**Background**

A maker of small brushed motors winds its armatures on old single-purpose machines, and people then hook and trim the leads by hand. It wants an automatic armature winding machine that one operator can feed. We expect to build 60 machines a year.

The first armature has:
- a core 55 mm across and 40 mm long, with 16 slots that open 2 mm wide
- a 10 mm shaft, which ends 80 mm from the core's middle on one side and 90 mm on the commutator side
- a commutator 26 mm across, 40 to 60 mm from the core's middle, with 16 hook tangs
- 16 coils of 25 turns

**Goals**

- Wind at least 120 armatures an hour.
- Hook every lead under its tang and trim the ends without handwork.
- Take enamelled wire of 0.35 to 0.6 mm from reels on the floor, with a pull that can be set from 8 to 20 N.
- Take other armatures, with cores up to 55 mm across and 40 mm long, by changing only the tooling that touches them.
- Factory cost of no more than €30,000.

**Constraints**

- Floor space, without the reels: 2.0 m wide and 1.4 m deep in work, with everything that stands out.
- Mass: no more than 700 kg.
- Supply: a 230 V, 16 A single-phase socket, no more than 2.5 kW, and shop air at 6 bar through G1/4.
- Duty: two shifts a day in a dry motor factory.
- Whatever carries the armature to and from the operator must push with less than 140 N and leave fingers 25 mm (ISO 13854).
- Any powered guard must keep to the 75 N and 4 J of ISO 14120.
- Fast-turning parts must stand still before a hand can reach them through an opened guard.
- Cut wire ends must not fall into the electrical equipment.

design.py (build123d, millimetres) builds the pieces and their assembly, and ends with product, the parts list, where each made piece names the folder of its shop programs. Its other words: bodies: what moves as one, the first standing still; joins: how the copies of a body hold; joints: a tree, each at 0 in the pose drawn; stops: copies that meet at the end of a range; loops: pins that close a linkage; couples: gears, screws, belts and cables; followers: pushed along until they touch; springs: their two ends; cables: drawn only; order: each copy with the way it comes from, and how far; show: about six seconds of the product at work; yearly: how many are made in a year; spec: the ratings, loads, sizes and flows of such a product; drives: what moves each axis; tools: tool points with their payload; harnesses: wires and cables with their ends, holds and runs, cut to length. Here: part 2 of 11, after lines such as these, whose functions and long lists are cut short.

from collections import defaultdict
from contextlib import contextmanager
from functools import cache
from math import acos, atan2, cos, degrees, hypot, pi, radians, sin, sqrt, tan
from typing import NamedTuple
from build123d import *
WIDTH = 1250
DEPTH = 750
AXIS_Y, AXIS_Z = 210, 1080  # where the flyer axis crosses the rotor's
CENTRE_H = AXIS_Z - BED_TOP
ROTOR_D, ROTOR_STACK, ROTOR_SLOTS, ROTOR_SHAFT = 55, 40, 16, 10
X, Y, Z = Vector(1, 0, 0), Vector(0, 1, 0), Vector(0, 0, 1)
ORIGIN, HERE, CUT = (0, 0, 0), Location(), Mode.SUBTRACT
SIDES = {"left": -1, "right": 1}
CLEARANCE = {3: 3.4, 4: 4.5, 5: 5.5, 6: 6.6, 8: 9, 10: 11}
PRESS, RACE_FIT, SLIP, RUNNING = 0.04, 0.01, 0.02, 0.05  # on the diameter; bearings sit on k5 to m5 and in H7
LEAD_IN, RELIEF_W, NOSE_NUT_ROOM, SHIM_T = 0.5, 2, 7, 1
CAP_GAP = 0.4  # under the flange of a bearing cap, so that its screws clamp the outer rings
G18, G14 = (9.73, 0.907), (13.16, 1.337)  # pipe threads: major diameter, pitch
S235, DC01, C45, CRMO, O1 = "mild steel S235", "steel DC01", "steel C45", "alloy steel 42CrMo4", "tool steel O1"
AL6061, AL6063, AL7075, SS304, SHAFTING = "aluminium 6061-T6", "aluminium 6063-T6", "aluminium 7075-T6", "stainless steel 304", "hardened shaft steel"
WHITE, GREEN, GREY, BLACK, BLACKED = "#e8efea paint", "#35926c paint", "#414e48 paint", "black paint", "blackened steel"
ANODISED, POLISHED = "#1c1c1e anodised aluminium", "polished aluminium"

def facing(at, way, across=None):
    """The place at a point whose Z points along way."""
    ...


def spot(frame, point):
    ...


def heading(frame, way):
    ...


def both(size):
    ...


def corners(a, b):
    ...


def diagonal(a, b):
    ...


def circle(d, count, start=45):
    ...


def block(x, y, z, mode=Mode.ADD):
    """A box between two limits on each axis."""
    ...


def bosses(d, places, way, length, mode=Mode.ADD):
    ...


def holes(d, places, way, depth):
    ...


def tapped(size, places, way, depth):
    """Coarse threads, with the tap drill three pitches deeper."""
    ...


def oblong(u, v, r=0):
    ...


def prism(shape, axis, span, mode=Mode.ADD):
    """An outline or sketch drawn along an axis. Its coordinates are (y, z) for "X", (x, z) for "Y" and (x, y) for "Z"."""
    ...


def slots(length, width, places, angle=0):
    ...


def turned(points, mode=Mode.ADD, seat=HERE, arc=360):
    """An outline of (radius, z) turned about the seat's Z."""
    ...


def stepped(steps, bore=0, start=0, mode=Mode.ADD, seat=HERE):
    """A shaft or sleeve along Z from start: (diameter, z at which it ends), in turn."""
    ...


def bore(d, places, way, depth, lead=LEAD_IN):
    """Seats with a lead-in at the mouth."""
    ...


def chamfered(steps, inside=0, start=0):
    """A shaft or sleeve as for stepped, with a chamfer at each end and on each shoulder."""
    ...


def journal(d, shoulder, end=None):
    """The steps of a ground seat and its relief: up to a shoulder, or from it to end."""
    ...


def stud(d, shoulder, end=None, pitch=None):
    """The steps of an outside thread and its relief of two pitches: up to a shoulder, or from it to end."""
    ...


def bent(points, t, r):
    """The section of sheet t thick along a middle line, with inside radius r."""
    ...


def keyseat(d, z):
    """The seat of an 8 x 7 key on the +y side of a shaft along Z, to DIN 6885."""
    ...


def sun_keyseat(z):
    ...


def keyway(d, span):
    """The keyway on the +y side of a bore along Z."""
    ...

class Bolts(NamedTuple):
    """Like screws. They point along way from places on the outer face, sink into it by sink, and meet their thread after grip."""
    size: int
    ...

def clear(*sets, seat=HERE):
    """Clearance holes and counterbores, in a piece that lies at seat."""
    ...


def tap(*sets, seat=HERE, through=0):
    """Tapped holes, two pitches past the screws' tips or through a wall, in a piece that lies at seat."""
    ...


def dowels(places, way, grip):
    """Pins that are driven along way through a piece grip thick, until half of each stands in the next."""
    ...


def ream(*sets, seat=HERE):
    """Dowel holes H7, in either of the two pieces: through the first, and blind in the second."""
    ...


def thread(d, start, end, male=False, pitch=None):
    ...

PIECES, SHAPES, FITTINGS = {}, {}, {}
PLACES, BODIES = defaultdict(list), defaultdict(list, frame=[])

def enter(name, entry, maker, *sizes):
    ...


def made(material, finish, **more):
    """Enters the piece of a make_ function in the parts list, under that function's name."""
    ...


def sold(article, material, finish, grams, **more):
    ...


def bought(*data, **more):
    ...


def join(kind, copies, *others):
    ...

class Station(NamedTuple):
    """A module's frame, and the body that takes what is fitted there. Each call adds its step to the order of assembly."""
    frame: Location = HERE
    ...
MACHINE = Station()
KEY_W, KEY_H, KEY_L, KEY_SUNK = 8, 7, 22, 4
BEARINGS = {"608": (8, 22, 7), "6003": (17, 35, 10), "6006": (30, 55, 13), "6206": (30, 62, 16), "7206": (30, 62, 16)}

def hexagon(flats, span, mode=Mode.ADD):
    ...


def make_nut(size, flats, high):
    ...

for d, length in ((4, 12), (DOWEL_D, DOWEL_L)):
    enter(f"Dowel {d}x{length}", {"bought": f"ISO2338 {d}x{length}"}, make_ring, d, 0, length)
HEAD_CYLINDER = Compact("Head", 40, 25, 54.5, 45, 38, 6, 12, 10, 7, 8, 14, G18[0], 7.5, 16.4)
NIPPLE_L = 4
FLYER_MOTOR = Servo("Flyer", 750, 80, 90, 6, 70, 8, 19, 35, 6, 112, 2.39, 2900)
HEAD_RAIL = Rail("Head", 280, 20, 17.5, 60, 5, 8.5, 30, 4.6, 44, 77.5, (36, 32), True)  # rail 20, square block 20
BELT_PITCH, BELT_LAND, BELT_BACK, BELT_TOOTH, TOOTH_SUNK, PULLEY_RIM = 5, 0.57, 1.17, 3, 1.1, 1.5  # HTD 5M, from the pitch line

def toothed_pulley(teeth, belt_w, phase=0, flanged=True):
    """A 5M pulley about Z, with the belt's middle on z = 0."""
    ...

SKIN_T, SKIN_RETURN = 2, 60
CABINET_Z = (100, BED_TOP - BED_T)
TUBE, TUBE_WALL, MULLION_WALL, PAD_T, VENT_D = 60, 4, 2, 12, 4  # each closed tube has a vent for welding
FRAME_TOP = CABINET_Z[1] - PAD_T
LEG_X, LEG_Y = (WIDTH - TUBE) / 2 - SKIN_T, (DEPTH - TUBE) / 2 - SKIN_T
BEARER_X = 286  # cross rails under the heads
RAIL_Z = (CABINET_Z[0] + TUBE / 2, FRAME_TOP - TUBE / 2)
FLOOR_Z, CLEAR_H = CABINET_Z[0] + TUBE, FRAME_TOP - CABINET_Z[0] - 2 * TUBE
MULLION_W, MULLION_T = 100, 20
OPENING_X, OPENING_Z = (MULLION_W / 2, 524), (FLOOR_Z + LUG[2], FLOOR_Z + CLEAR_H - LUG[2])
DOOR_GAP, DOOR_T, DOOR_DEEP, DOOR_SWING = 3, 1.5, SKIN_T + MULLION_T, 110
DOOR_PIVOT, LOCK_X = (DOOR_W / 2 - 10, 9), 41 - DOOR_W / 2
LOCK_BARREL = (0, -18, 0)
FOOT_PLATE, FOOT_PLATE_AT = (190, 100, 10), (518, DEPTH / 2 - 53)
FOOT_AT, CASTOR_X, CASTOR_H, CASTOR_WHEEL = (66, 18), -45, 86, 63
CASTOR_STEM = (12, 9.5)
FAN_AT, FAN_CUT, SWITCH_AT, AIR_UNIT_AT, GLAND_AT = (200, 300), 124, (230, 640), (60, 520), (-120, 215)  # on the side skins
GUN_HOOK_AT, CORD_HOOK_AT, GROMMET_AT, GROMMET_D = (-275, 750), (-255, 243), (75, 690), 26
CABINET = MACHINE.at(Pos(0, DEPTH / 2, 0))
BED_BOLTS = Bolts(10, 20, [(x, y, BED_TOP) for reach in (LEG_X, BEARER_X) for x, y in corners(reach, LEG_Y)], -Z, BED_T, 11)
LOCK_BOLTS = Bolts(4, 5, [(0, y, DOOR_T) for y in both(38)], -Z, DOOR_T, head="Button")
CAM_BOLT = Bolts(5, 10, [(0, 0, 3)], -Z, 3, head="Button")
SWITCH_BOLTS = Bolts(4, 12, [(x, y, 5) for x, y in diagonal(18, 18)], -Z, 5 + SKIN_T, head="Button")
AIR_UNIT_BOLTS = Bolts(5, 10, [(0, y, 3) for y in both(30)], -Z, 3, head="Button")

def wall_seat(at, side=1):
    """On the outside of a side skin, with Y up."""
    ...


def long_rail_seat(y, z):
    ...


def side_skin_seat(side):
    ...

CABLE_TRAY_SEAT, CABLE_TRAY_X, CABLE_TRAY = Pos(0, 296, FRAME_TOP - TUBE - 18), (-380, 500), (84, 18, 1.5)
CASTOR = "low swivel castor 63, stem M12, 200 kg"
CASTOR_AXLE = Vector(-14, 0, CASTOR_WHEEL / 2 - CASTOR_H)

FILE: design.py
@bought(CASTOR, "steel", BLACK, 420, threads=[thread(CASTOR_STEM[0], ORIGIN, Z * CASTOR_STEM[1], True)])
def make_castor_fork():
    with BuildPart() as fork:
        prism([(-30, -16), (28, -16), (CASTOR_AXLE.X + 10, CASTOR_AXLE.Z - 12, 10), (-30, CASTOR_AXLE.Z - 12, 10)], "Y", both(21))
        block(both(40), both(18), (-CASTOR_H, -20), CUT)
        bosses(56, [ORIGIN], -Z, 16)
        stepped([CASTOR_STEM])
        stepped([(16, -21), (10, 21), (16, 25)], start=-25, seat=facing(CASTOR_AXLE, Y))
    return fork.part


@bought(CASTOR, "PA6", "black plastic", 120)
def make_castor_wheel():
    with BuildPart() as wheel:
        turned([(5.05, -17.9), (CASTOR_WHEEL / 2, -16.5, 5), (CASTOR_WHEEL / 2, 16.5, 5), (5.05, 17.9)], seat=facing(CASTOR_AXLE, Y))
    return wheel.part


def cabinet_faces():
    return {"front": MACHINE, "rear": MACHINE.at(Pos(0, DEPTH, 0) * Rot(0, 0, 180))}


def door_bond_seats():
    """For each door, the earth studs on the floor and on the door; the wire leaves along X."""
    return {f"{face_name} {name} door": (face.frame * facing((side * 440, 170, FLOOR_Z + SKIN_T), Z, -Y), face.frame * facing((side * 465, DOOR_T, 330), Y, -Z))
            for face_name, face in cabinet_faces().items() for name, side in SIDES.items()}


def fit_frame():
    """The weldment: MIG fillets on the tubes, stitches on the skins."""
    legs = {at: CABINET.put("Frame leg", Pos(*at, CABINET_Z[0])) for at in corners(LEG_X, LEG_Y)}
    long, cross = {}, {}
    for z in RAIL_Z:
        for y in both(LEG_Y):
            long[y, z] = CABINET.put("Front rail" if (y, z) == (-LEG_Y, RAIL_Z[1]) else "Long rail", long_rail_seat(y, z), way=Y * (y / LEG_Y), travel=80)
            join("weld", long[y, z], legs[-LEG_X, y], legs[LEG_X, y])
        for x in (*both(BEARER_X), *both(LEG_X)):
            outer = abs(x) == LEG_X
            cross[x, z] = CABINET.put("Cross rail", facing((x, TUBE / 2 - LEG_Y, z), Y), way=X * (x / LEG_X) if outer else Z, travel=80)
            join("weld", cross[x, z], *[legs[x, y] if outer else long[y, z] for y in both(LEG_Y)])
        if z == RAIL_Z[0]:
            floor = CABINET.put("Floor sheet", Pos(0, 0, FLOOR_Z), travel=700)
            join("weld", floor, *cross.values())
    join("weld", MACHINE.put("Earth stud", *EARTH_SEATS, *[seat for seat, _ in door_bond_seats().values()]), floor)
    for x in both(BEARER_X):
        join("weld", CABINET.put("Panel post", panel_seat(x), way=-Y, travel=200, then=[X * (-x / 2)]), floor, cross[x, RAIL_Z[1]])
    join("weld", MACHINE.put("Cable tray", CABLE_TRAY_SEAT, way=-Z, then=[Y * -400]), *[cross[x, RAIL_Z[1]] for x in both(BEARER_X)])
    for x, y, _ in BED_BOLTS.places:
        join("weld", CABINET.put("Bed pad", Pos(x, y, FRAME_TOP)), legs.get((x, y), long[y, RAIL_Z[1]]))
    for i, j in corners(1, 1):
        seat = facing((i * FOOT_PLATE_AT[0], j * FOOT_PLATE_AT[1], CABINET_Z[0] - FOOT_PLATE[2] / 2), Z * i * j, X * i)
        join("weld", CABINET.put("Foot plate", seat, way=-Z), legs[i * LEG_X, j * LEG_Y], long[j * LEG_Y, RAIL_Z[0]])
    for (name, face), y in zip(cabinet_faces().items(), both(LEG_Y)):
        rails = [long[y, z] for z in RAIL_Z]
        mullion = face.put("Mullion", Pos(0, SKIN_T + MULLION_T / 2, FLOOR_Z), way=-Y)
        join("weld", mullion, *rails, face.put("Door stop", Pos(0, DOOR_DEEP, OPENING_Z[1] - 120), way=Y))
        for rail, z in zip(rails, (FLOOR_Z, OPENING_Z[1])):
            join("weld", face.put("Weld lug", *[Pos(x, DOOR_PIVOT[1], z) for x in both(sum(OPENING_X) / 2 + DOOR_PIVOT[0])], way=-Y), rail)
        join("weld", face.put(f"{name.capitalize()} skin", Pos(0, 0, CABINET_Z[0]), way=-Y, travel=80), *rails, mullion, legs[-LEG_X, y], legs[LEG_X, y])
    for name, side in SIDES.items():
        skin = CABINET.put(f"{name.capitalize()} skin", side_skin_seat(side), way=X * side)
        join("weld", skin, *[cross[side * LEG_X, z] for z in RAIL_Z])
    join("weld", CABINET.put("Side hook", wall_seat(GUN_HOOK_AT), wall_seat(CORD_HOOK_AT), way=X), skin)


def fit_feet():
    under = CABINET_Z[0] - FOOT_PLATE[2]
    for i, j in corners(1, 1):
        foot = CABINET.at(Pos(i * (FOOT_PLATE_AT[0] + FOOT_AT[0]), j * (FOOT_PLATE_AT[1] + FOOT_AT[1]), 0))
        with foot.aside(f"foot {len(PLACES['Levelling foot']) + 1}", -Z):
            foot.put("Levelling foot")
            foot.put("Nut M16", Pos(0, 0, under - 14.8), travel=70)
        castor = CABINET.at(facing((i * (FOOT_PLATE_AT[0] + CASTOR_X), j * FOOT_PLATE_AT[1], under), Z, X * -i))
        castor.unit(["Castor fork", "Castor wheel"], way=-Z)


def fit_cabinet_doors():
    for face_name, face in cabinet_faces().items():
        for side_name, side in SIDES.items():
            name, lock_name = f"{face_name} {side_name} door", f"{face_name} {side_name} lock"
            middle = Vector(side * sum(OPENING_X) / 2, 0, sum(OPENING_Z) / 2)
            pivots = [facing((middle.X + side * DOOR_PIVOT[0], DOOR_PIVOT[1], z), Z * way) for z, way in zip(OPENING_Z, (1, -1))]
            with face.aside(name, -Y):
                door = face.on(name).put("Cabinet door", facing(middle, Y, X * side))
                join("weld", Station(door_bond_seats()[name][1], name).put("Earth stud"), door)
            face.put("Door washer", pivots[0], way=-Y)
            for pivot in pivots:
                face.put("Pivot screw", pivot, way=heading(pivot, Z), travel=15, then=[Y * 100])
            lock = face.on(name).at(facing(middle + X * side * LOCK_X, Y, -X))
            pair = lock.unit(["Lock case", "Lock barrel"], moving=lock_name, way=-Z)
            lock.bolt(LOCK_BOLTS, travel=100)
            cam = lock.on(lock_name).at(facing(Vector(LOCK_BARREL) + Z * (DOOR_DEEP + 0.2), Z, X * side))
            cam.put("Lock cam", travel=100)
            cam.bolt(CAM_BOLT, travel=100)
            lock.joint(lock_name, "hinge", LOCK_BARREL, Z * -side, (0, 90), holds_by=pair)
            face.joint(name, "hinge", pivots[0].position, Z * side, (0, DOOR_SWING), after={lock_name: 90}, holds_by="hand")


# ---------------------------------------------------------------- Electrics and air supply
PANEL_W, PANEL_H, PANEL_T, POST_W, POST_T = 440, 490, 2.5, 50, 8
DIN_RAIL_L, DIN_RAIL_H, DUCT, DUCT_PITCH = 400, 7.5, (400, 30, 50), 25
DRIVE_X, DRIVE_Y, POWER_RAIL_Y, FIELD_RAIL_Y, LOGIC_RAIL_Y = (-130, 0, 130), -135, 122, 85, -112
POWER_DUCT_Y, CONTROL_DUCT_Y = (228, 15), (-5, -228)
BRIDGE_Y, BRIDGE_PITCH, BRIDGES = 215, 17, 14  # on both sides of the post; the cables from the machine are tied there
BRIDGE_X = sorted(side * (POST_W / 2 + 10 + k * BRIDGE_PITCH) for side in both(1) for k in range(BRIDGES // 2))
PANEL_BOLTS = Bolts(6, 10, [(x, y, PANEL_T) for x in both(15) for y in (172, -34)], -Z, PANEL_T, head="Button")
STRIP_BOLTS = Bolts(4, 6, [(x, 0, 1) for x in both(170)], -Z, 1, head="Button")
DRIVE_DEEP, DRIVE_FRONT = 180, {"power": ((-28, -14), (-60, -30)), "mains": ((-28, -14), (-20, 25)), "encoder": ((8, 24), (-62, -28)), "control": ((8, 24), (-20, 25)), "display": (both(25), (42, 62))}
DRIVE_BUS, DRIVE_STO = [(16, y, DRIVE_DEEP) for y in (14, -9)], (20, 72, 22)
DRIVE_BOLTS = Bolts(4, 10, [(29, 78, 4), (-29, -78, 4)], -Z, 4)
VALVES, VALVE_PITCH, VALVE_TOP, VALVE_PORT_X, ISLAND_HALF = 13, 19, 51, 9.5, 141
VENTED_AT_REST = ("loader", "left shutter", "right shutter")  # 5/3 valves with two coils: without current these axes stop, and can be pushed by hand
VALVE_Y = [((VALVES - 1) / 2 - k) * VALVE_PITCH for k in range(VALVES)]
ISLAND_SEAT, ISLAND_INLET, ISLAND_SOCKET = facing((0, -125, -POST_T), -Z, -X), Vector(-30, -108, 12), (0, ISLAND_HALF, 13)
DUMP_VALVE_L, DUMP_COIL_AT = 62, (0, 58, 32)
ISLAND_GAUGE_PORT, GAUGE_PORT_L, PRESSURE_SWITCH_L = Vector(30, 108, 12), 9, 46
ISLAND_BOLTS = Bolts(4, 30, [(x, y, 24) for x, y in diagonal(20, ISLAND_HALF - 7)], -Z, 24)


def panel_seat(x):
    """The front of a panel post, with Y up."""
    return facing((x, 0, FLOOR_Z + SKIN_T + (CLEAR_H - SKIN_T) / 2), -Y)


@made(S235, WHITE)
def make_panel_post():
    with BuildPart() as post:
        block(both(POST_W / 2), both((CLEAR_H - SKIN_T) / 2), (-POST_T, 0))
        tap(PANEL_BOLTS, ISLAND_BOLTS.moved(ISLAND_SEAT), through=POST_T)
    return post.part


def mounting_plate(*rows):
    edge = (PANEL_W - PANEL_T) / 2
    prism(bent([(-edge, -16), (-edge, PANEL_T / 2), (edge, PANEL_T / 2), (edge, -16)], PANEL_T, PANEL_T), "Y", both(PANEL_H / 2))
    clear(PANEL_BOLTS)
    tap(*[STRIP_BOLTS.moved(Pos(0, y, 0)) for y in rows], through=PANEL_T, seat=Pos(0, 0, -PANEL_T))


@made("galvanised steel DX51D", "zinc steel")
def make_drive_panel():
    with BuildPart() as panel:
        mounting_plate(POWER_RAIL_Y, *POWER_DUCT_Y)
        tap(*[DRIVE_BOLTS.moved(Pos(x, DRIVE_Y, PANEL_T)) for x in DRIVE_X], through=PANEL_T)
    return panel.part


@made("galvanised steel DX51D", "zinc steel")
def make_control_panel():
    with BuildPart() as panel:
        mounting_plate(FIELD_RAIL_Y, LOGIC_RAIL_Y, *CONTROL_DUCT_Y)
        prism(slots(9, 3, [(x + side, BRIDGE_Y) for x in BRIDGE_X for side in both(5)], 90), "Z", (0, PANEL_T), CUT)
    return panel.part


@bought("DIN rail 35 x 7.5, 400 long", "steel", "zinc steel", 130)
def make_din_rail():
    half = [(13.5, 0), (13.5, 6.5), (17.5, 6.5), (17.5, DIN_RAIL_H), (12.5, DIN_RAIL_H), (12.5, 1)]
    with BuildPart() as rail:
        prism(half + [(-y, z) for y, z in half[::-1]], "X", both(DIN_RAIL_L / 2))
        clear(STRIP_BOLTS)
    return rail.part


@bought("slotted wiring duct 30 x 50, 400 long", "PVC", "grey plastic", 110)
def make_wiring_duct():
    length, wide, high = DUCT
    with BuildPart() as duct:
        block(both(length / 2), both(wide / 2), (0, high))
        block(both(length / 2), both(wide / 2 - 1.5), (1, high), CUT)
        with Locations((0, 0, high)), GridLocations(DUCT_PITCH, 1, length // DUCT_PITCH - 1, 1):
            Box(12, wide, 1.5 * high, mode=CUT)
        with Locations(*[(0, y, high - 4) for y in both(wide / 2)]):
            Box(length, 1.2, 2, mode=CUT)  # for the lid's barbs
        clear(STRIP_BOLTS)
    return duct.part


@bought("lid for wiring duct 30, 400 long", "PVC", "grey plastic", 25)
def make_duct_lid():
    length, wide, high = DUCT
    half = [(wide / 2 + u, high + z) for u, z in ((0, 0), (0, -3), (-0.5, -3), (0, -5), (1, -5), (1, 1))]
    with BuildPart() as lid:
        prism(half + [(-y, z) for y, z in half[::-1]], "X", both(length / 2))
    return lid.part


def bus_sockets(places):
    with Locations(*places):
        Box(14, 13.5, 2, mode=CUT)  # RJ45


@bought("servo drive 0.75 kW, 230 V, 5.5 A, with safe torque off and braking resistor, 70 x 168 x 180", "aluminium and PC-ABS V0", "dark grey plastic", 1600)
def make_servo_drive():
    with BuildPart() as drive:
        block(both(35), both(84), (0, 4))
        block(both(35), both(72), (4, 170))
        with Locations((-28, 0, 30)), Locations(*[(0, 0, z) for z in range(-18, 19, 9)]):
            Box(14, 144, 5, mode=CUT)  # heat sink
        for x, y in DRIVE_FRONT.values():
            block(x, y, (170, DRIVE_DEEP))
        bus_sockets(DRIVE_BUS)
        with Locations(DRIVE_STO):
            Box(25, 2, 12, mode=CUT)  # safe torque off, in and out
        clear(DRIVE_BOLTS)
    return drive.part


DEVICE_LIP, LEVEL_STEP, LEVEL_RISE = 5.5, 9, 13
UPPER, LOWER = 1, -1


class Device(NamedTuple):
    """A case on a 35 rail along x, with levels of terminals above and below. first: how far from its back wires enter the lowest level."""
    wide: float
    high: float
    deep: float
    first: float
    poles: int
    pitch: float
    levels: int = 1
    step: float = LEVEL_STEP

    def entry(self, side, pole, level=0):
        return Vector((pole - (self.poles - 1) / 2) * self.pitch, side * (self.high / 2 - level * self.step), self.first + level * LEVEL_RISE)

    def case(self):
        for level in range(self.levels + 1):
            block(both(self.wide / 2), both(self.entry(UPPER, 0, level).Y), (0, self.entry(UPPER, 0, level).Z + 9 if level < self.levels else self.deep))
        block(both(self.wide / 2), both(16), (0, DEVICE_LIP), CUT)
        block(both(self.wide / 2), both(17.6), (DEVICE_LIP - 1.2, DEVICE_LIP), CUT)
        for side in (UPPER, LOWER):
            d, mouths = min(7, self.pitch - 1), [self.entry(side, pole, level) for pole in range(self.poles) for level in range(self.levels)]
            with Locations(*mouths):
                Box(d, 16, d, mode=CUT)
                with Locations((0, -side * LEVEL_STEP / 2, 9)):
                    Box(d, 3, 6, mode=CUT)  # for the screwdriver

    def seams(self):
        """Between the terminals of a row."""
        with Locations((0, 0, self.deep)), GridLocations(self.pitch, 1, self.poles - 1, 1):
            Box(0.4, self.high - 2 * self.levels * LEVEL_STEP, 4, mode=CUT)


DEVICES = {
    "Breaker": Device(35.6, 85, 74, 40, 2, 17.8), "Control breaker": Device(35.6, 85, 74, 40, 2, 17.8), "Contactor": Device(45, 85, 102, 45, 4, 10, 2),
    "Power supply": Device(40, 125, 113, 45, 4, 6.5), "Circuit protector": Device(36, 90, 98, 35, 6, 5), "Safety relay": Device(45, 100, 115, 35, 8, 5, 2),
    "Controller": Device(110, 100, 75, 40, 18, 5), "Io module": Device(82, 100, 75, 40, 22, 3.5), "Brake driver": Device(22.5, 90, 75, 35, 4, 5),
    "Terminal row": Device(62.4, 47.7, 46, 28, 12, 5.2), "Field terminals": Device(312, 80, 60, 20, 60, 5.2, 3),
}
CONTROLLER_BUS = [(x, -22, DEVICES["Controller"].deep) for x in (38, 14)]


@cache
def make_breaker():
    size = DEVICES["Breaker"]
    with BuildPart() as breaker:
        size.case()
        size.seams()
        prism([(-12, size.deep - 2), (2, size.deep - 2), (4, size.deep + 9, 1), (-1, size.deep + 10, 1)], "X", both(size.wide / 2 - 2))  # toggle
    return breaker.part


@cache
def make_terminal_row(size):
    with BuildPart() as row:
        size.case()
        size.seams()
    return row.part


@cache
def make_rail_device(wide, high, deep, nose, shoulder):
    """A case on a 35 rail along x, with its terminals above and below."""
    with BuildPart() as case:
        block(both(wide / 2), both(high / 2), (0, DEVICE_LIP + shoulder))
        block(both(wide / 2), both(nose / 2), (0, DEVICE_LIP + deep))
        block(both(wide / 2), both(16), (0, DEVICE_LIP), CUT)
        block(both(wide / 2), both(17.6), (DEVICE_LIP - 1.2, DEVICE_LIP), CUT)
        with Locations(*[(0, y, DEVICE_LIP + 0.55 * shoulder + 4) for y in both(high / 2)]):
            Box(min(wide, 18) / 2, 16, 8, mode=CUT)
    return case.part


@cache
def make_rail_module(size, vents):
    with BuildPart() as device:
        size.case()
        for k in range(vents):
            block(both(size.wide / 2 - 5), (22 - 6 * k, 24 - 6 * k), (size.deep - 2, size.deep), CUT)
        if size == DEVICES["Controller"]:
            bus_sockets(CONTROLLER_BUS)
    return device.part


for name, amps in (("Breaker", 13), ("Control breaker", 4)):
    enter(name, sold(f"circuit breaker 2-pole C{amps} 230 V", "PA6-GF30 V0", "light grey plastic", 135), make_breaker)
for name, article, grams in (("Terminal row", "row of 12 rail terminals 2.5 mm2, 24 A, with plug-in bridges", 88),
                             ("Field terminals", "strip of 60 three-level sensor terminals 1.5 mm2, 13 A, its 0 V and +24 V levels bridged from end to end", 950)):
    enter(name, sold(article, "PA6-GF30 V0", "light grey plastic", grams), make_terminal_row, DEVICES[name])
enter("Power supply", sold("rail power supply 24 V 5 A 120 W", "PA6-GF30 V0", "light grey plastic", 430), make_rail_device, *DEVICES["Power supply"][:3], 110, 100)
for name, article, grams, vents in (("Contactor", "contactor 3-pole 25 A with 1 NC, coil 24 V DC", 254, 0), ("Circuit protector", "electronic fuse 24 V, four channels of 2 A", 140, 4),
                                    ("Safety relay", "configurable safety relay 24 V, three two-channel inputs, monitored reset, six safe outputs with timers", 260, 2),
                                    ("Controller", "motion PLC with two Ethernet ports, 14 in, 10 out, two outputs 0 to 10 V, 24 V", 415, 2),
                                    ("Io module", "PLC expansion, 16 in, 18 out in two groups with a supply each, 24 V", 340, 2),
                                    ("Brake driver", "current regulator for two brakes, 24 V, 0 to 0.3 A set by 0 to 10 V", 90, 2)):
    enter(name, sold(article, "PC V0", "light grey plastic", grams), make_rail_module, DEVICES[name], vents)


@bought("valve island, ten 5/2 and three 5/3 exhaust-centre solenoid valves G1/8, 24 V DC, with exhaust silencers and three lockable regulator plates", "aluminium and PA6", "aluminium", 2900,
        threads=[thread(G18[0], ISLAND_GAUGE_PORT, ISLAND_GAUGE_PORT - X * GAUGE_PORT_L, pitch=G18[1]), thread(G14[0], ISLAND_INLET, ISLAND_INLET + X * 13, pitch=G14[1])])
def make_valve_island():
    with BuildPart() as island:
        block(both(30), both(ISLAND_HALF), (0, 24))
        with Locations(*[(0, y, 0) for y in VALVE_Y]):
            block((-35, 42), both(9), (24, VALVE_TOP))
            block((42, 76), both(8.5), (26, 62))  # coil
        for y, axis in zip(VALVE_Y, AIR_LINES):
            holes(FITTINGS[axis][0], [(x, y, VALVE_TOP) for x in both(VALVE_PORT_X)], -Z, 14)  # push-in 4 or 6
            if axis in VENTED_AT_REST:
                block((-69, -35), (y - 8.5, y + 8.5), (26, 62))  # second coil
                stepped([(17, 22), (6, 26), (14, 36)], seat=facing((-30, y, 14), -X))  # the regulator of loader or shutter
        holes(G14[0], [ISLAND_INLET], X, 18)  # G1/4 port
        holes(G18[0], [ISLAND_GAUGE_PORT], -X, GAUGE_PORT_L)  # G1/8 port, at the far end of the supply gallery
        for y in (-108, -84):
            stepped([(18, 8), (15, 34)], seat=facing((30, y, 12), X))  # silencer
        clear(ISLAND_BOLTS)
    return island.part


@bought("soft-start and dump valve 3/2, G1/4 to push-in 8, vents without current, 24 V 2 W, with leads", "aluminium and PA6", "aluminium", 210, threads=[thread(G14[0], ORIGIN, Z * -8, True, G14[1])])
def make_dump_valve():
    with BuildPart() as valve:
        stepped([(G14[0], 0), (16, DUMP_VALVE_L)], start=-8)
        hexagon(17, (0, 8))
        block(both(14), both(14), (10, DUMP_VALVE_L - 8))
        block(both(11), (14, DUMP_COIL_AT[1]), [DUMP_COIL_AT[2] + z for z in both(14)])  # coil
        stepped([(18, 8), (15, 30)], seat=facing((-14, 0, DUMP_COIL_AT[2]), -X))  # silencer
        holes(HOSE_D, [Z * DUMP_VALVE_L], -Z, DUMP_VALVE_L + 8)
    return valve.part


@bought("pressure switch G1/8 with leads, closes at 4.5 bar, 24 V", "brass and PA6", "brass", 45, threads=[thread(G18[0], ORIGIN, Z * -NIPPLE_L, True, G18[1])])
def make_pressure_switch():
    """Without air the forms and the tension drop back, so the controller stops the flyers."""
    with BuildPart() as switch:
        stepped([(G18[0], 0), (18, PRESSURE_SWITCH_L - 10), (12, PRESSURE_SWITCH_L)], start=-NIPPLE_L)
        hexagon(19, (0, 14))
        holes(3, [Z * -NIPPLE_L], Z, 10)
    return switch.part


@cache
def make_filter_grille(back):
    with BuildPart() as grille:
        prism(oblong(both(74), both(74), 6), "Z", (0, 16))
        block(both(FAN_CUT / 2 - 0.1), both(FAN_CUT / 2 - 0.1), (-12, 0))
        for side in both(1):
            prism([(side * (FAN_CUT / 2 + u), z) for u, z in ((-1, -SKIN_T), (0.5, -SKIN_T), (-1, -9))], "Y", both(15))  # catches
        bosses(115, [ORIGIN], -Z, back)
        with Locations((0, 0, 16)), GridLocations(1, 14, 1, 9):
            Box(124, 8, 20, mode=CUT)
    return grille.part


enter("Filter fan", sold("cabinet filter fan, cut-out 124, 55 m3/h, 230 V 19 W", "ABS V0", "light grey plastic", 1000), make_filter_grille, 75)
enter("Outlet filter", sold("cabinet outlet filter, cut-out 124", "ABS V0", "light grey plastic", 200), make_filter_grille, 20)
MAIN_SWITCH, SWITCH_TERMINAL_Z = "rotary cam switch 16 A, 2-pole, 0-1, with lockable handle 48 x 48, red on yellow", -33


@bought(MAIN_SWITCH, "PA6", "black plastic", 80, threads=[thread(4, at, at - Z * 8) for at in SWITCH_BOLTS.below(SWITCH_BOLTS.grip)])
def make_main_switch():
    with BuildPart() as switch:
        block(both(22), both(22), (-SKIN_T - 39, -SKIN_T))
        holes(6.1, [ORIGIN], -Z, 14)
        for side in (UPPER, LOWER):
            holes(5, [(x, side * 22, SWITCH_TERMINAL_Z) for x in both(7)], Y * -side, 9)
        tap(SWITCH_BOLTS, through=8)
    return switch.part


@bought(MAIN_SWITCH, "ABS", "yellow plastic", 9)
def make_main_switch_plate():
    with BuildPart() as plate:
        prism(oblong(both(24), both(24), 3), "Z", (0, 5))
        holes(6.1, [ORIGIN], Z, 5)
        clear(SWITCH_BOLTS)
    return plate.part


@bought(MAIN_SWITCH, "PA6", "red plastic", 8)
def make_main_switch_knob():
    with BuildPart() as knob:
        stepped([(6, 5.1), (29, 11)], start=-12)
        prism(slots(34, 9, [(0, 0)]), "Z", (11, 25))
    return knob.part


AIR_PIPE_Z, AIR_UNIT_L, AIR_BRANCH = 30, 94, (-38, 0, 10)


@bought("air service unit G1/4, shut-off valve, filter-regulator with gauge, branch, 800 L/min", "aluminium, zinc and PC", "grey paint", 400,
        threads=[thread(G14[0], (AIR_UNIT_L / 2, 0, AIR_PIPE_Z), (AIR_UNIT_L / 2 - 13, 0, AIR_PIPE_Z), pitch=G14[1])])
def make_air_unit():
    with BuildPart() as unit:
        block(both(AIR_UNIT_L / 2), both(20), (AIR_PIPE_Z - 20, AIR_PIPE_Z + 20))
        prism([(-37, 0), (37, 0), (37, 3), (18, 3), (18, 10), (-18, 10), (-18, 3), (-37, 3)], "X", both(7))
        stepped([(10, -78), (36, 0), (34, 40), (30, 68)], start=-88, seat=facing((-27, 0, AIR_PIPE_Z), Y))  # drain, bowl, bonnet, knob
        bosses(28, [(27, 20, AIR_PIPE_Z)], Y, 18)  # shut-off knob
        bosses(38, [(-27, 0, AIR_PIPE_Z + 20)], Z, 22)  # gauge
        holes(G14[0], [(AIR_UNIT_L / 2, 0, AIR_PIPE_Z)], -X, 13)  # G1/4 port
        holes(8, [(AIR_UNIT_L / 2, 0, AIR_PIPE_Z)], -X, AIR_UNIT_L)  # through to push-in 8
        holes(HOSE_D, [AIR_BRANCH], Z, 18)  # push-in 8, to the valves
        clear(AIR_UNIT_BOLTS)
    return unit.part


HOOK_D, HOOK_HEAD, HOOK_L = 12, 14, 56
HOSE_D, COIL_R, COIL_PITCH, COIL_TURNS, COIL_LEAN = 8, 20, 11, 18, 35
GUN_SEAT = Pos(WIDTH / 2 + 36, *GUN_HOOK_AT)
GUN_FOOT, GUN_COUPLER_L = Vector(10, 0, -88), 45
CORD_D, CORD_R, CORD_TURNS, CORD_PITCH = 10, 42, 3, 11
CORD_SEAT = Pos(WIDTH / 2 + 16, CORD_HOOK_AT[0], CORD_HOOK_AT[1] + (HOOK_D + CORD_D) / 2 - CORD_R)
PLUG_AT, PLUG_WAY = Vector(4, -84, 8), Vector(0.6, -0.8, 0)


@made(S235, WHITE)
def make_side_hook():
    with BuildPart() as hook:
        chamfered([(HOOK_D, HOOK_L - 3), (HOOK_HEAD, HOOK_L)])
    return hook.part


def strand(stations, d, bore=0):
    """A hose or cable through (point, way) stations, with a straight or two arcs from each to the next."""
    stations, path = [(Vector(at), Vector(way).normalized()) for at, way in stations], []
    for (start, out), (end, into) in zip(stations, stations[1:]):
        chord = end - start
        if chord.normalized().dot(out + into) > 2 - 1e-9:
            path.append(Edge.make_line(start, end))
            continue
        ahead, turn = chord.dot(out + into), 2 * (1 - out.dot(into))
        lead = chord.dot(chord) / (ahead + sqrt(ahead**2 + turn * chord.dot(chord)))
        near, far = start + out * lead, end - into * lead
        path += [Edge.make_tangent_arc(start, out, (near + far) / 2), Edge.make_tangent_arc((near + far) / 2, far - near, end)]
    with BuildSketch(Plane(stations[0][0], z_dir=stations[0][1])) as section:
        Circle(d / 2)
        if bore:
            Circle(bore / 2, mode=CUT)
    sweep(section.sketch, Wire(path))


def coil_stations(seat, radius, pitch, turns):
    angles = [k * pi / 2 for k in range(round(4 * turns) + 1)]
    return [(spot(seat, (radius * cos(a), radius * sin(a), pitch * a / 2 / pi)), heading(seat, (-radius * sin(a), radius * cos(a), pitch / 2 / pi))) for a in angles[::2]]


GUN = "blow gun with bent nozzle and quick coupler"


@bought(GUN, "acetal (POM)", "#d8141c plastic", 90)
def make_blow_gun():
    with BuildPart() as gun:
        prism([(-8, 14), (2, 14), (6, -40), (GUN_FOOT.X + 10, GUN_FOOT.Z), (GUN_FOOT.X - 12, GUN_FOOT.Z), (-9, -50)], "Y", both(13))
        fillet(gun.edges().filter_by(Plane.XZ), 3)
        holes(15, [(-10, 0, (HOOK_D - 15) / 2)], X, 20)  # eye
    return gun.part


@bought(GUN, "steel", BLACKED, 12)
def make_blow_gun_nozzle():
    with BuildPart() as nozzle:
        strand([((-3, 0, 14), Z), ((8, 0, 25), (2, 0, 1)), ((22, 0, 44), (-4, 0, 7)), ((6, 0, 72), (-4, 0, 7))], 6, 3)
    return nozzle.part


@bought(GUN, "steel", "steel", 70)
def make_blow_gun_coupler():
    with BuildPart() as coupler:
        stepped([(14, 6), (22, 26), (18, 30), (21, 38), (14, GUN_COUPLER_L)], HOSE_D, seat=facing(GUN_FOOT, -Z))
    return coupler.part


@bought("coiled PU air hose 8 x 5, 3 m", "rubber PU", "#f03c14 plastic", 120)
def make_coil_hose():
    top = GUN_FOOT - Z * GUN_COUPLER_L
    outlet = spot(GUN_SEAT.inverse() * wall_seat(AIR_UNIT_AT), (-AIR_UNIT_L / 2, 0, AIR_PIPE_Z))
    turns = coil_stations(facing(top + Vector(-COIL_R, -22, -30), (0, sin(radians(COIL_LEAN)), -cos(radians(COIL_LEAN)))), COIL_R, COIL_PITCH, COIL_TURNS + 0.5)
    with BuildPart() as hose:
        strand([(top + Z * 12, -Z), (top, -Z), *turns, (outlet - Y * 5, Y), (outlet + Y * 14, Y)], HOSE_D, 5)
    return hose.part


@bought("cable gland M20 with lock nut", "PA6", "black plastic", 14, threads=[thread(20, ORIGIN, Z * -9, True, 1.5)])
def make_mains_gland():
    with BuildPart() as gland:
        stepped([(20, 0), (23, 22)], start=-9)
        hexagon(24, (0, 5))
        stepped([(CORD_D + 1, 10), (CORD_D - 0.6, 22)], start=-9, mode=CUT)
    return gland.part


enter("Gland nut", sold("lock nut M20 x 1.5", "PA6", "black plastic", 3, threads=[thread(20, ORIGIN, Z * 6, pitch=1.5)]), make_nut, 20, 26, 6)


@bought("mains lead 3 x 1.5 mm2, hung in a hank", "rubber PU", "#f03c14 plastic", 190)
def make_mains_lead():
    gland = (CORD_SEAT.inverse() * wall_seat(GLAND_AT)).position
    turns = coil_stations(facing(ORIGIN, X, Z), CORD_R, CORD_PITCH, CORD_TURNS)
    with BuildPart() as lead:
        strand([(gland - X * 12, X), (gland + X * 24, X), (gland + Vector(46, -30, 8), (0, -1, 0.3)), *turns, ((4, -50, 24), (-1, -1, -0.7)),
                (PLUG_AT - PLUG_WAY * 4, PLUG_WAY), (PLUG_AT + PLUG_WAY * 12, PLUG_WAY)], CORD_D)
    return lead.part


@bought("rewirable mains plug 16 A 230 V with earth", "PVC", "white plastic", 70)
def make_mains_plug():
    with BuildPart() as plug:
        turned([(0, 12), (CORD_D / 2, 12), (CORD_D / 2, 0), (8, 0), (10, 18), (27, 28, 6), (27, 52, 3), (0, 52)])
        bosses(4.8, [(x, y, 52) for x, y in circle(22, 3, 90)], Z, 19)
        stepped([(56, 42)], 53, 41.4, CUT)  # the seam between its cap and its pin plate
        for x, y in ((0, 0), (-18, -9), (-18, 9)):  # sunk heads of the cap's screw and the cord grip's two
            turned([(0, 51.5), (2.5, 51.5, 1), (2.5, 50), (3, 50), (3, 52), (0, 52)], CUT, Pos(x, y))
            block((x - 2.7, x + 2.7), (y - 0.4, y + 0.4), (50.7, 52), CUT)
    return plug.part


DRIVE_PANEL, CONTROL_PANEL = (CABINET.at(panel_seat(x)) for x in (BEARER_X, -BEARER_X))
ISLAND = DRIVE_PANEL.at(ISLAND_SEAT)
EARTH_SEATS = [facing((545, y, FLOOR_Z + SKIN_T), Z, -X) for y in (215, 300)]  # one for the lead's earth core alone, one for the panels


def fit_rail_row(panel, y, names, gap):
    row, widths = panel.at(Pos(0, y, PANEL_T)), [DEVICES[name].wide + gap for name in names]
    rail = row.put("Din rail")
    row.bolt(STRIP_BOLTS)
    for k, name in enumerate(names):
        join("snap", row.put(name, Pos(sum(widths[:k]) + (widths[k] - sum(widths)) / 2, 0, DIN_RAIL_H - DEVICE_LIP)), rail)


def fit_electrics():
    power = [(POWER_RAIL_Y, ["Power supply", "Contactor", "Terminal row", "Breaker", "Control breaker", "Terminal row"], 8)]
    control = [(FIELD_RAIL_Y, ["Field terminals"], 0), (LOGIC_RAIL_Y, ["Circuit protector", "Brake driver", "Safety relay", "Controller", "Io module"], 6)]
    for name, panel, rows, ducts in (("Drive panel", DRIVE_PANEL, power, POWER_DUCT_Y), ("Control panel", CONTROL_PANEL, control, CONTROL_DUCT_Y)):
        with panel.aside(name.lower(), travel=420):
            panel.put(name)
            for row in rows:
                fit_rail_row(panel, *row)
            for y in ducts:
                panel.put("Wiring duct", Pos(0, y, PANEL_T))
                panel.bolt(STRIP_BOLTS.moved(Pos(0, y, PANEL_T)))
            for seat in [Pos(at, DRIVE_Y, PANEL_T) for at in DRIVE_X if name == "Drive panel"]:
                panel.put("Servo drive", seat, travel=140)
                panel.bolt(DRIVE_BOLTS.moved(seat))
        panel.bolt(PANEL_BOLTS)
    with ISLAND.aside("valves", travel=250, then=[Y * 20, Z * 150]):
        ISLAND.put("Valve island")
        ISLAND.at(facing(ISLAND_INLET, -X, -Y)).put("Dump valve")
        ISLAND.at(facing(ISLAND_GAUGE_PORT, X)).put("Pressure switch")
    ISLAND.bolt(ISLAND_BOLTS)
    join("snap", CABINET.at(wall_seat(FAN_AT)).put("Filter fan", travel=90), "Right skin-1")
    join("snap", CABINET.at(wall_seat(FAN_AT, -1)).put("Outlet filter"), "Left skin-1")
    for side in both(1):
        CABINET.at(wall_seat(GROMMET_AT, side)).put("Side grommet")
    switch = CABINET.at(wall_seat(SWITCH_AT))
    switch.put("Main switch", way=-Z)
    pair = switch.unit(["Main switch plate", "Main switch knob"], moving="main switch")
    switch.bolt(SWITCH_BOLTS)
    switch.joint("main switch", "hinge", ORIGIN, -Z, (0, 90), holds_by=pair)
    air = CABINET.at(wall_seat(AIR_UNIT_AT))
    air.press_nuts(AIR_UNIT_BOLTS, SKIN_T, "Right skin-1", travel=85, then=[Y * 400])
    air.put("Air unit")
    air.bolt(AIR_UNIT_BOLTS)
    gland = CABINET.at(wall_seat(GLAND_AT))
    gland.put("Mains gland")
    gland.put("Gland nut", Pos(0, 0, -SKIN_T - 6), way=-Z)
    for number, seat in enumerate(PLACES["Wiring duct"], 1):
        join("snap", Station(seat).put("Duct lid", travel=20), f"Wiring duct-{number}")


def fit_leads():
    gun, _, coupler = CABINET.unit(["Blow gun", "Blow gun nozzle", "Blow gun coupler"], GUN_SEAT, travel=1.5, then=[X * 200])
    join("rests", gun, "Side hook-1")
    join("press", CABINET.lay("Coil hose", GUN_SEAT, "threaded"), coupler, "Air unit-1")  # the claws of push-in fittings hold it
    lead = CABINET.lay("Mains lead", CORD_SEAT)
    join("clamp", lead, "Mains gland-1", CABINET.at(CORD_SEAT * facing(PLUG_AT, PLUG_WAY)).put("Mains plug"))


# ---------------------------------------------------------------- Flyer heads
# A head's X runs outward along the flyer axis from the rotor's axis; stations hold with the head open. The left head is the right one turned half round.
HEAD_FRAMES = {"left": Pos(0, AXIS_Y, AXIS_Z) * Rot(0, 0, 180), "right": Pos(0, AXIS_Y, AXIS_Z)}
FLYER_ANGLE = {"left": -107, "right": -37}
HEAD_X, HEAD_HALF, HEAD_TOP, HEAD_BEVEL, COVER_T = (287, 507), 118, 62, (50, 38), 1.5
HEAD_MID, HEAD_L = sum(HEAD_X) / 2, HEAD_X[1] - HEAD_X[0]
WALL_T, CARRIAGE_T, RAIL_SUNK, BLOCK_SUNK = 20, 30, 2, 3
RAIL_X, RAIL_Y, BLOCK_X = 385, 85, (335, 460)
RAIL_PLAY = {RAIL_Y: SLIP, -RAIL_Y: 1}  # in the grooves of bed and carriage: one rail is the datum, and the other is aligned by it
RAIL_FOOT = -CENTRE_H - RAIL_SUNK
CARRIAGE_Z = RAIL_FOOT + HEAD_RAIL.top - BLOCK_SUNK
DECK_Z, THRUST_Z = CARRIAGE_Z + CARRIAGE_T, CARRIAGE_Z + CARRIAGE_T / 2
WALL_X = (HEAD_X[0] + WALL_T / 2, HEAD_X[1] - WALL_T / 2)
COUPLER_L, ANCHOR_T, STOP_SCREW_Y = 20, 15, 42
ANCHOR_X = HEAD_X[0] - COUPLER_L - HEAD_CYLINDER.stroke - HEAD_CYLINDER.proud
HOUSING_D, HOUSING_TAIL_D, FLANGE_D, FLANGE_T, CAP_T = 76, 74, 102, 12, 8
HOUSING_X = HEAD_X[0] - FLANGE_T
SPINDLE_D, RACE_D, RACE_W = BEARINGS["7206"]
FRONT_RACE_X, REAR_RACE_X = HOUSING_X + 4, HEAD_X[1] - RACE_W
NOSE_D, NOSE_RACE_D, NOSE_RACE_W = BEARINGS["6003"]
NOSE_X, TAIL_X, TAIL_D, WIRE_BORE = 126, (521, 562), 25, 6
HUB_X, HUB_L, HUB_D, HUB_FLAT, HUB_SLOT = 190, 72, 80, 35, 8

# The flyer's 0.0049 kg m2 come to the motor as 7.5 times its own. At peak torque the flyer stops from 2000 rpm in 0.11 s, and from 3000 (the motor's top speed) in 0.2 s.
# Motor and flyer come round together once in three motor turns; the encoder counts these without current too, so the flyer's angle is known after threading by hand.
DRIVE_BELT_X, MOTOR_TEETH, SPINDLE_TEETH, DRIVE_BELT_W, MOTOR_DROP = 549, 32, 48, 15, 124.4
MOTOR_PLATE_T, MOTOR_POCKET = 24, 16
LEAD_SLOT, LEAD_SLOT_AT = (68, 26), (442, -42)  # under the motor's leads
SUN_TEETH, PLANET_TEETH, SUN_BORE, LAY_BELT_W, LAY_R, LAY_BELT_X = 36, 18, 45, 9, 50.5, 46.5  # the belts that keep the form upright
LAY_D, LAY_RACE_D = BEARINGS["608"][:2]
PHASE_SLOT, CARRIER_HALF, CARRIER_BACK = (16, 7), 20, 18
WEIGHT_T, WEIGHT_Z, TRIM_T, TRIM_Z = 10, (-67, -11), 15, (24, 62)  # they balance the flyer in two planes
SUN_HALF = LAY_BELT_W / 2 + 0.5 + PULLEY_RIM
FLYER_R, FLYER_TIP_X, EXIT_AT = 105, 85, (19, 10)
FORM_BACK, FORM_HALF, FORM_W, FORM_EDGE_R, CHEEK_T, FORM_PLAY = 88, 77, ROTOR_STACK + 4, 5, 2, 0.2
RECEIVER_T, RECEIVER_W, FORM_PLATE_T, REGISTER = 14, 26, 8, 2
FORM_HUB_X = FORM_BACK + RECEIVER_T + FORM_PLATE_T
WIRE_PULLEY_W, AXLE_D, AXLE_L, AXLE_THREAD = 7.6, 5, 12, 4
FLYER_ARM_HALF, FLYER_TIP_HALF, FLYER_TAPER_X, FLYER_GROOVE, FLYER_EDGE_R = 19, 10, (25, 60), 5, 2
FORK_D, FORK_AT = 125, (35, -98)  # the side and face cutter that slots the arm, and where it ends


def on_axis(x, z=0):
    """A seat at station x whose Z points outward along the flyer axis, X up and Y across."""
    return facing((x, 0, z), X, Z)


CARRIAGE_SEAT, ANCHOR_SEAT, BACK_STOP_SEAT = Pos(HEAD_MID, 0, CARRIAGE_Z), Pos(ANCHOR_X, 0, -CENTRE_H), Pos(HEAD_X[1], 0, -CENTRE_H)
HEAD_CYLINDER_SEAT = facing((ANCHOR_X, 0, THRUST_Z), X)
MOTOR_PLATE_SEAT, FLYER_MOTOR_SEAT = on_axis(HEAD_X[1], -MOTOR_DROP), on_axis(HEAD_X[1] + MOTOR_POCKET, -MOTOR_DROP)
RAIL_SEATS = [Pos(RAIL_X, y, RAIL_FOOT) for y in both(RAIL_Y)]
BLOCK_SEATS = [facing((x, y, RAIL_FOOT), Z, X * (x - HEAD_MID)) for x in BLOCK_X for y in both(RAIL_Y)]  # the nipples face out
RAIL_BOLTS = [HEAD_RAIL.bolts(20).moved(seat) for seat in RAIL_SEATS]
BLOCK_BOLTS = [HEAD_RAIL.block_bolts(20, CARRIAGE_T - BLOCK_SUNK, 12).moved(seat) for seat in BLOCK_SEATS]
WALL_BOLTS = Bolts(8, 30, [(0, y, CARRIAGE_Z) for y in both(90)], Z, CARRIAGE_T, 14)
WALL_DOWELS = dowels([(0, y, CARRIAGE_Z) for y in both(55)], Z, CARRIAGE_T)
COVER_BOLTS = [Bolts(4, 10, [(0, side * (HEAD_HALF + COVER_T), DECK_Z + 16)], Y * -side, COVER_T, head="Button") for side in both(1)]
ANCHOR_BOLTS = Bolts(8, 25, [(-30, y, 12) for y in both(46)], -Z, 12)
ANCHOR_CYLINDER_BOLTS = HEAD_CYLINDER.bolts(16, ANCHOR_T, 8).moved(HEAD_CYLINDER_SEAT)
STOP_SCREW = Bolts(8, 40, [(HEAD_X[0] - HEAD_CYLINDER.stroke - 40, STOP_SCREW_Y, THRUST_Z)], X, head="Set")
BACK_STOP_BOLTS = Bolts(6, 40, [(10, y, 45) for y in both(14)], -Z, 45, 17)
HOUSING_BOLTS = Bolts(6, 30, [(x, y, -CAP_T) for x, y in circle(90, 4)], Z, CAP_T + FLANGE_T)
MOTOR_PLATE_BOLTS = Bolts(6, 40, [(x, y, MOTOR_PLATE_T) for x, y in corners(35, 70)], -Z, MOTOR_PLATE_T)
ARM_BOLTS = Bolts(5, 16, [(HUB_FLAT + 45, y, z) for y in both(12) for z in (-8, 17)], -X, 45, 38)
CARRIER_WEB, CARRIER_GAP = 6, (WEIGHT_Z[1], 27)
CARRIER_BOLTS = Bolts(5, 16, [(-HUB_FLAT - CARRIER_WEB, y, 20) for y in both(13)], X, CARRIER_WEB)
WEIGHT_BOLTS = Bolts(5, 55, [(-LAY_R - CARRIER_BACK - WEIGHT_T, y, -28) for y in both(15)], X, LAY_R + CARRIER_BACK + WEIGHT_T - HUB_FLAT)
TRIM_BOLTS = Bolts(5, 20, [(HUB_FLAT + TRIM_T, y, 30.5) for y in both(12)], -X, TRIM_T, TRIM_T - 9.5)
HUB_SET_SCREW = Bolts(8, 20, [(0, SPINDLE_D / 2 + KEY_H - KEY_SUNK + 20, 0)], -Y, head="Set")
FORM_HUB_BOLTS = Bolts(5, 12, [(x, y, -FORM_PLATE_T - REGISTER) for x, y in (circle(57, 1, angle)[0] for angle in (90, 225, 315))], Z, FORM_PLATE_T + REGISTER, 5.5)
RECEIVER_BOLTS = Bolts(6, 16, [(x, 0, RECEIVER_T + FORM_PLATE_T) for x in both(48)], -Z, FORM_PLATE_T, head="Button")
FORM_BOLTS = Bolts(6, 16, [(x, 0, RECEIVER_T) for x in both(20)], -Z, RECEIVER_T, 7)
FORM_DOWELS = Bolts(4, 12, [(x, 0, RECEIVER_T) for x in both(35)], -Z, RECEIVER_T, RECEIVER_T - 6)
CHEEK_BOLTS = Bolts(4, 8, [(x, FORM_W / 2 + CHEEK_T, -10) for x in both(26)], -Y, CHEEK_T, head="Button")
NOSE_WASHER_T, LOCK_WASHER_T = 3, 2
NOSE_BOLT = Bolts(8, 20, [Z * -(NOSE_WASHER_T + LOCK_WASHER_T)], Z, NOSE_WASHER_T + LOCK_WASHER_T, head="Button")


def head_outline(grow=0):
    half = [(HEAD_HALF + grow, DECK_Z), (HEAD_HALF + grow, HEAD_TOP - HEAD_BEVEL[1] + grow), (HEAD_HALF - HEAD_BEVEL[0] + grow, HEAD_TOP + 2 * grow)]
    return half + [(-y, z) for y, z in half[::-1]]


@made(S235, BLACKED)
def make_head_carriage():
    with BuildPart() as carriage:
        block(both(HEAD_L / 2), both(HEAD_HALF), (0, CARRIAGE_T))
        for y, play in RAIL_PLAY.items():
            block(both(HEAD_L / 2), [y + side for side in both((HEAD_RAIL.block_w + play) / 2)], (0, BLOCK_SUNK), CUT)
        clear(*BLOCK_BOLTS, *[WALL_BOLTS.moved(Pos(x, 0, 0)) for x in WALL_X], seat=CARRIAGE_SEAT)
        ream(*[WALL_DOWELS.moved(Pos(x, 0, 0)) for x in WALL_X], seat=CARRIAGE_SEAT)
        tapped(8, [(-HEAD_L / 2, 0, CARRIAGE_T / 2)], X, 15)
        prism(slots(*LEAD_SLOT, [(LEAD_SLOT_AT[0] - HEAD_MID, LEAD_SLOT_AT[1])]), "Z", (0, CARRIAGE_T), CUT)
    return carriage.part


def head_wall(seat_d):
    prism([(*p, 4 * (p[1] > 0)) for p in head_outline()], "X", both(WALL_T / 2))
    bore(seat_d, [X * -WALL_T / 2], X, WALL_T, 1)
    tapped(8, [Z * HEAD_TOP], -Z, 14)  # for a lifting eye
    tap(WALL_BOLTS, *COVER_BOLTS)
    ream(WALL_DOWELS)


@made(S235, GREEN)
def make_inner_wall():
    with BuildPart() as wall:
        head_wall(HOUSING_D)
        tap(HOUSING_BOLTS.moved(on_axis(HOUSING_X - WALL_X[0])), through=WALL_T)
    return wall.part


@made(S235, GREEN)
def make_outer_wall():
    with BuildPart() as wall:
        head_wall(HOUSING_TAIL_D)
        prism(oblong(both(58), (-MOTOR_DROP - 48, -MOTOR_DROP + 48), 9), "X", both(WALL_T / 2), CUT)
        tap(MOTOR_PLATE_BOLTS.moved(MOTOR_PLATE_SEAT), seat=Pos(WALL_X[1], 0, 0), through=WALL_T)
    return wall.part


@made(DC01, GREEN)
def make_head_cover():
    with BuildPart() as cover:
        prism(bent(head_outline(COVER_T / 2), COVER_T, 2), "X", both(HEAD_L / 2))
        clear(*[bolts.moved(Pos(x - HEAD_MID, 0, 0)) for bolts in COVER_BOLTS for x in WALL_X])
    return cover.part


@made(S235, BLACKED)
def make_cylinder_anchor():
    with BuildPart() as anchor:
        prism([(-42, 0), (ANCHOR_T, 0), (ANCHOR_T, 72), (0, 72), (0, ANCHOR_BOLTS.grip), (-42, ANCHOR_BOLTS.grip)], "Y", both(58))
        holes(22, [(0, 0, THRUST_Z + CENTRE_H)], X, ANCHOR_T)
        holes(STOP_SCREW.size, [(0, STOP_SCREW_Y, THRUST_Z + CENTRE_H)], X, ANCHOR_T)
        clear(ANCHOR_CYLINDER_BOLTS, seat=ANCHOR_SEAT)
        clear(ANCHOR_BOLTS)
    return anchor.part


@made(C45, BLACKED)
def make_back_stop():
    with BuildPart() as stop:
        block((0, 20), both(25), (0, BACK_STOP_BOLTS.grip))
        clear(BACK_STOP_BOLTS)
    return stop.part


@bought("self-aligning rod coupler M8", "steel", BLACKED, 50, threads=[thread(8, ORIGIN, Z * -12, True), thread(8, Z * COUPLER_L, Z * (COUPLER_L + 12), True)])
def make_rod_coupler():
    with BuildPart() as coupler:
        stepped([(8, COUPLER_L + 12)], start=-12)
        hexagon(17, (0, COUPLER_L))
    return coupler.part


@made(C45, BLACKED)
def make_spindle_housing():
    length, shoulder = HEAD_X[1] - HOUSING_X, FRONT_RACE_X + 2 * RACE_W - HOUSING_X
    with BuildPart() as housing:
        chamfered([(FLANGE_D, FLANGE_T), (HOUSING_D - SLIP, FLANGE_T + WALL_T + 1), (HOUSING_TAIL_D - SLIP, length, 1)], RACE_D - 8)
        bore(RACE_D, [ORIGIN], Z, shoulder, 1)
        bore(RACE_D, [Z * length], -Z, RACE_W + 4, 1)  # the rear bearing floats
        holes(RACE_D + 0.6, [Z * (shoulder - RELIEF_W), Z * (length - RACE_W - 4)], Z, RELIEF_W)  # grinding reliefs
        clear(HOUSING_BOLTS)
    return housing.part


@made(C45, BLACKED)
def make_nose_cap():
    """Its slots let it turn by more than a tooth of the sun pulley, which sets the form upright."""
    seat, spigot = HUB_X + LAY_BELT_X - HOUSING_X, FRONT_RACE_X - HOUSING_X
    with BuildPart() as cap:
        chamfered([(SUN_BORE - RUNNING, seat + SUN_HALF), (56, -20), (76, -CAP_T), (FLANGE_D, -CAP_GAP), (RACE_D - RUNNING, spigot)], 37, seat - SUN_HALF)
        holes(RACE_D - 8, [ORIGIN], Z, spigot)
        sun_keyseat(seat)
        for x, y, _ in HOUSING_BOLTS.places:
            prism(slots(*PHASE_SLOT, [(x, y)], degrees(atan2(y, x)) + 90), "Z", (-CAP_T, 0), CUT)
    return cap.part


WIRE_EXIT_Z, SPINDLE_L = HUB_X + EXIT_AT[1] - NOSE_X, TAIL_X[1] - NOSE_X


@made(CRMO, "ground steel", threads=[thread(SPINDLE_D, Z * (HEAD_X[1] - NOSE_X), Z * (TAIL_X[0] - NOSE_X), True, 1.5)])
def make_flyer_spindle():
    stations = [*journal(NOSE_D + RACE_FIT, NOSE_X + 2 * NOSE_RACE_W), (22, HUB_X - HUB_L / 2), *journal(SPINDLE_D - SLIP, HUB_X + HUB_L / 2), (36, FRONT_RACE_X),
                *journal(SPINDLE_D + RACE_FIT, FRONT_RACE_X, FRONT_RACE_X + 2 * RACE_W + 6), (SPINDLE_D - 0.1, REAR_RACE_X - 6), (SPINDLE_D + RACE_FIT, HEAD_X[1] - 1),
                *stud(SPINDLE_D, HEAD_X[1] - 1, TAIL_X[0], 1.5), *journal(TAIL_D - SLIP, *TAIL_X)]
    with BuildPart() as spindle:
        chamfered([(d, x - NOSE_X, *edge) for d, x, *edge in stations], start=0.5)  # short of the inner ring, which the washer clamps
        holes(WIRE_BORE, [Z * WIRE_EXIT_Z], Z, SPINDLE_L - WIRE_EXIT_Z)
        prism(slots(46, HUB_SLOT, [(0, WIRE_EXIT_Z)], 90), "X", (-WIRE_BORE / 2 - 0.5, SPINDLE_D), CUT)
        keyseat(SPINDLE_D, HUB_X - NOSE_X)
        keyseat(TAIL_D, sum(TAIL_X) / 2 - NOSE_X)
        tap(NOSE_BOLT)
    return spindle.part


@made(C45, "steel")
def make_bearing_spacer():
    with BuildPart() as spacer:
        chamfered([(38, REAR_RACE_X - FRONT_RACE_X - 2 * RACE_W)], SPINDLE_D + 0.2)
    return spacer.part


@made(AL6061, ANODISED)
def make_motor_plate():
    with BuildPart() as plate:
        prism(oblong(both(52), both(82), 6), "Z", (0, MOTOR_PLATE_T))
        prism(oblong(both(42), both(42), 7), "Z", (0, MOTOR_POCKET), CUT)
        bore(FLYER_MOTOR.spigot, [Z * MOTOR_POCKET], Z, MOTOR_PLATE_T - MOTOR_POCKET)  # servo 80 input
        tap(FLYER_MOTOR.bolts.moved(Pos(0, 0, MOTOR_POCKET)), through=MOTOR_PLATE_T - MOTOR_POCKET)
        prism(slots(14.6, CLEARANCE[6], [at[:2] for at in MOTOR_PLATE_BOLTS.places]), "Z", (0, MOTOR_PLATE_T), CUT)  # belt take-up
    return plate.part


@cache
def make_drive_pulley(teeth, bore, hub_end):
    with BuildPart() as pulley:
        toothed_pulley(teeth, DRIVE_BELT_W)
        bosses(44, [ORIGIN], -Z, hub_end)
        holes(bore, [Z * -hub_end], Z, 2 * hub_end)
        keyway(bore, both(hub_end))
        holes(5, [(0, 22, PULLEY_SCREW_Z)], -Y, 22)
    return pulley.part


PULLEY_SCREW_Z = -13
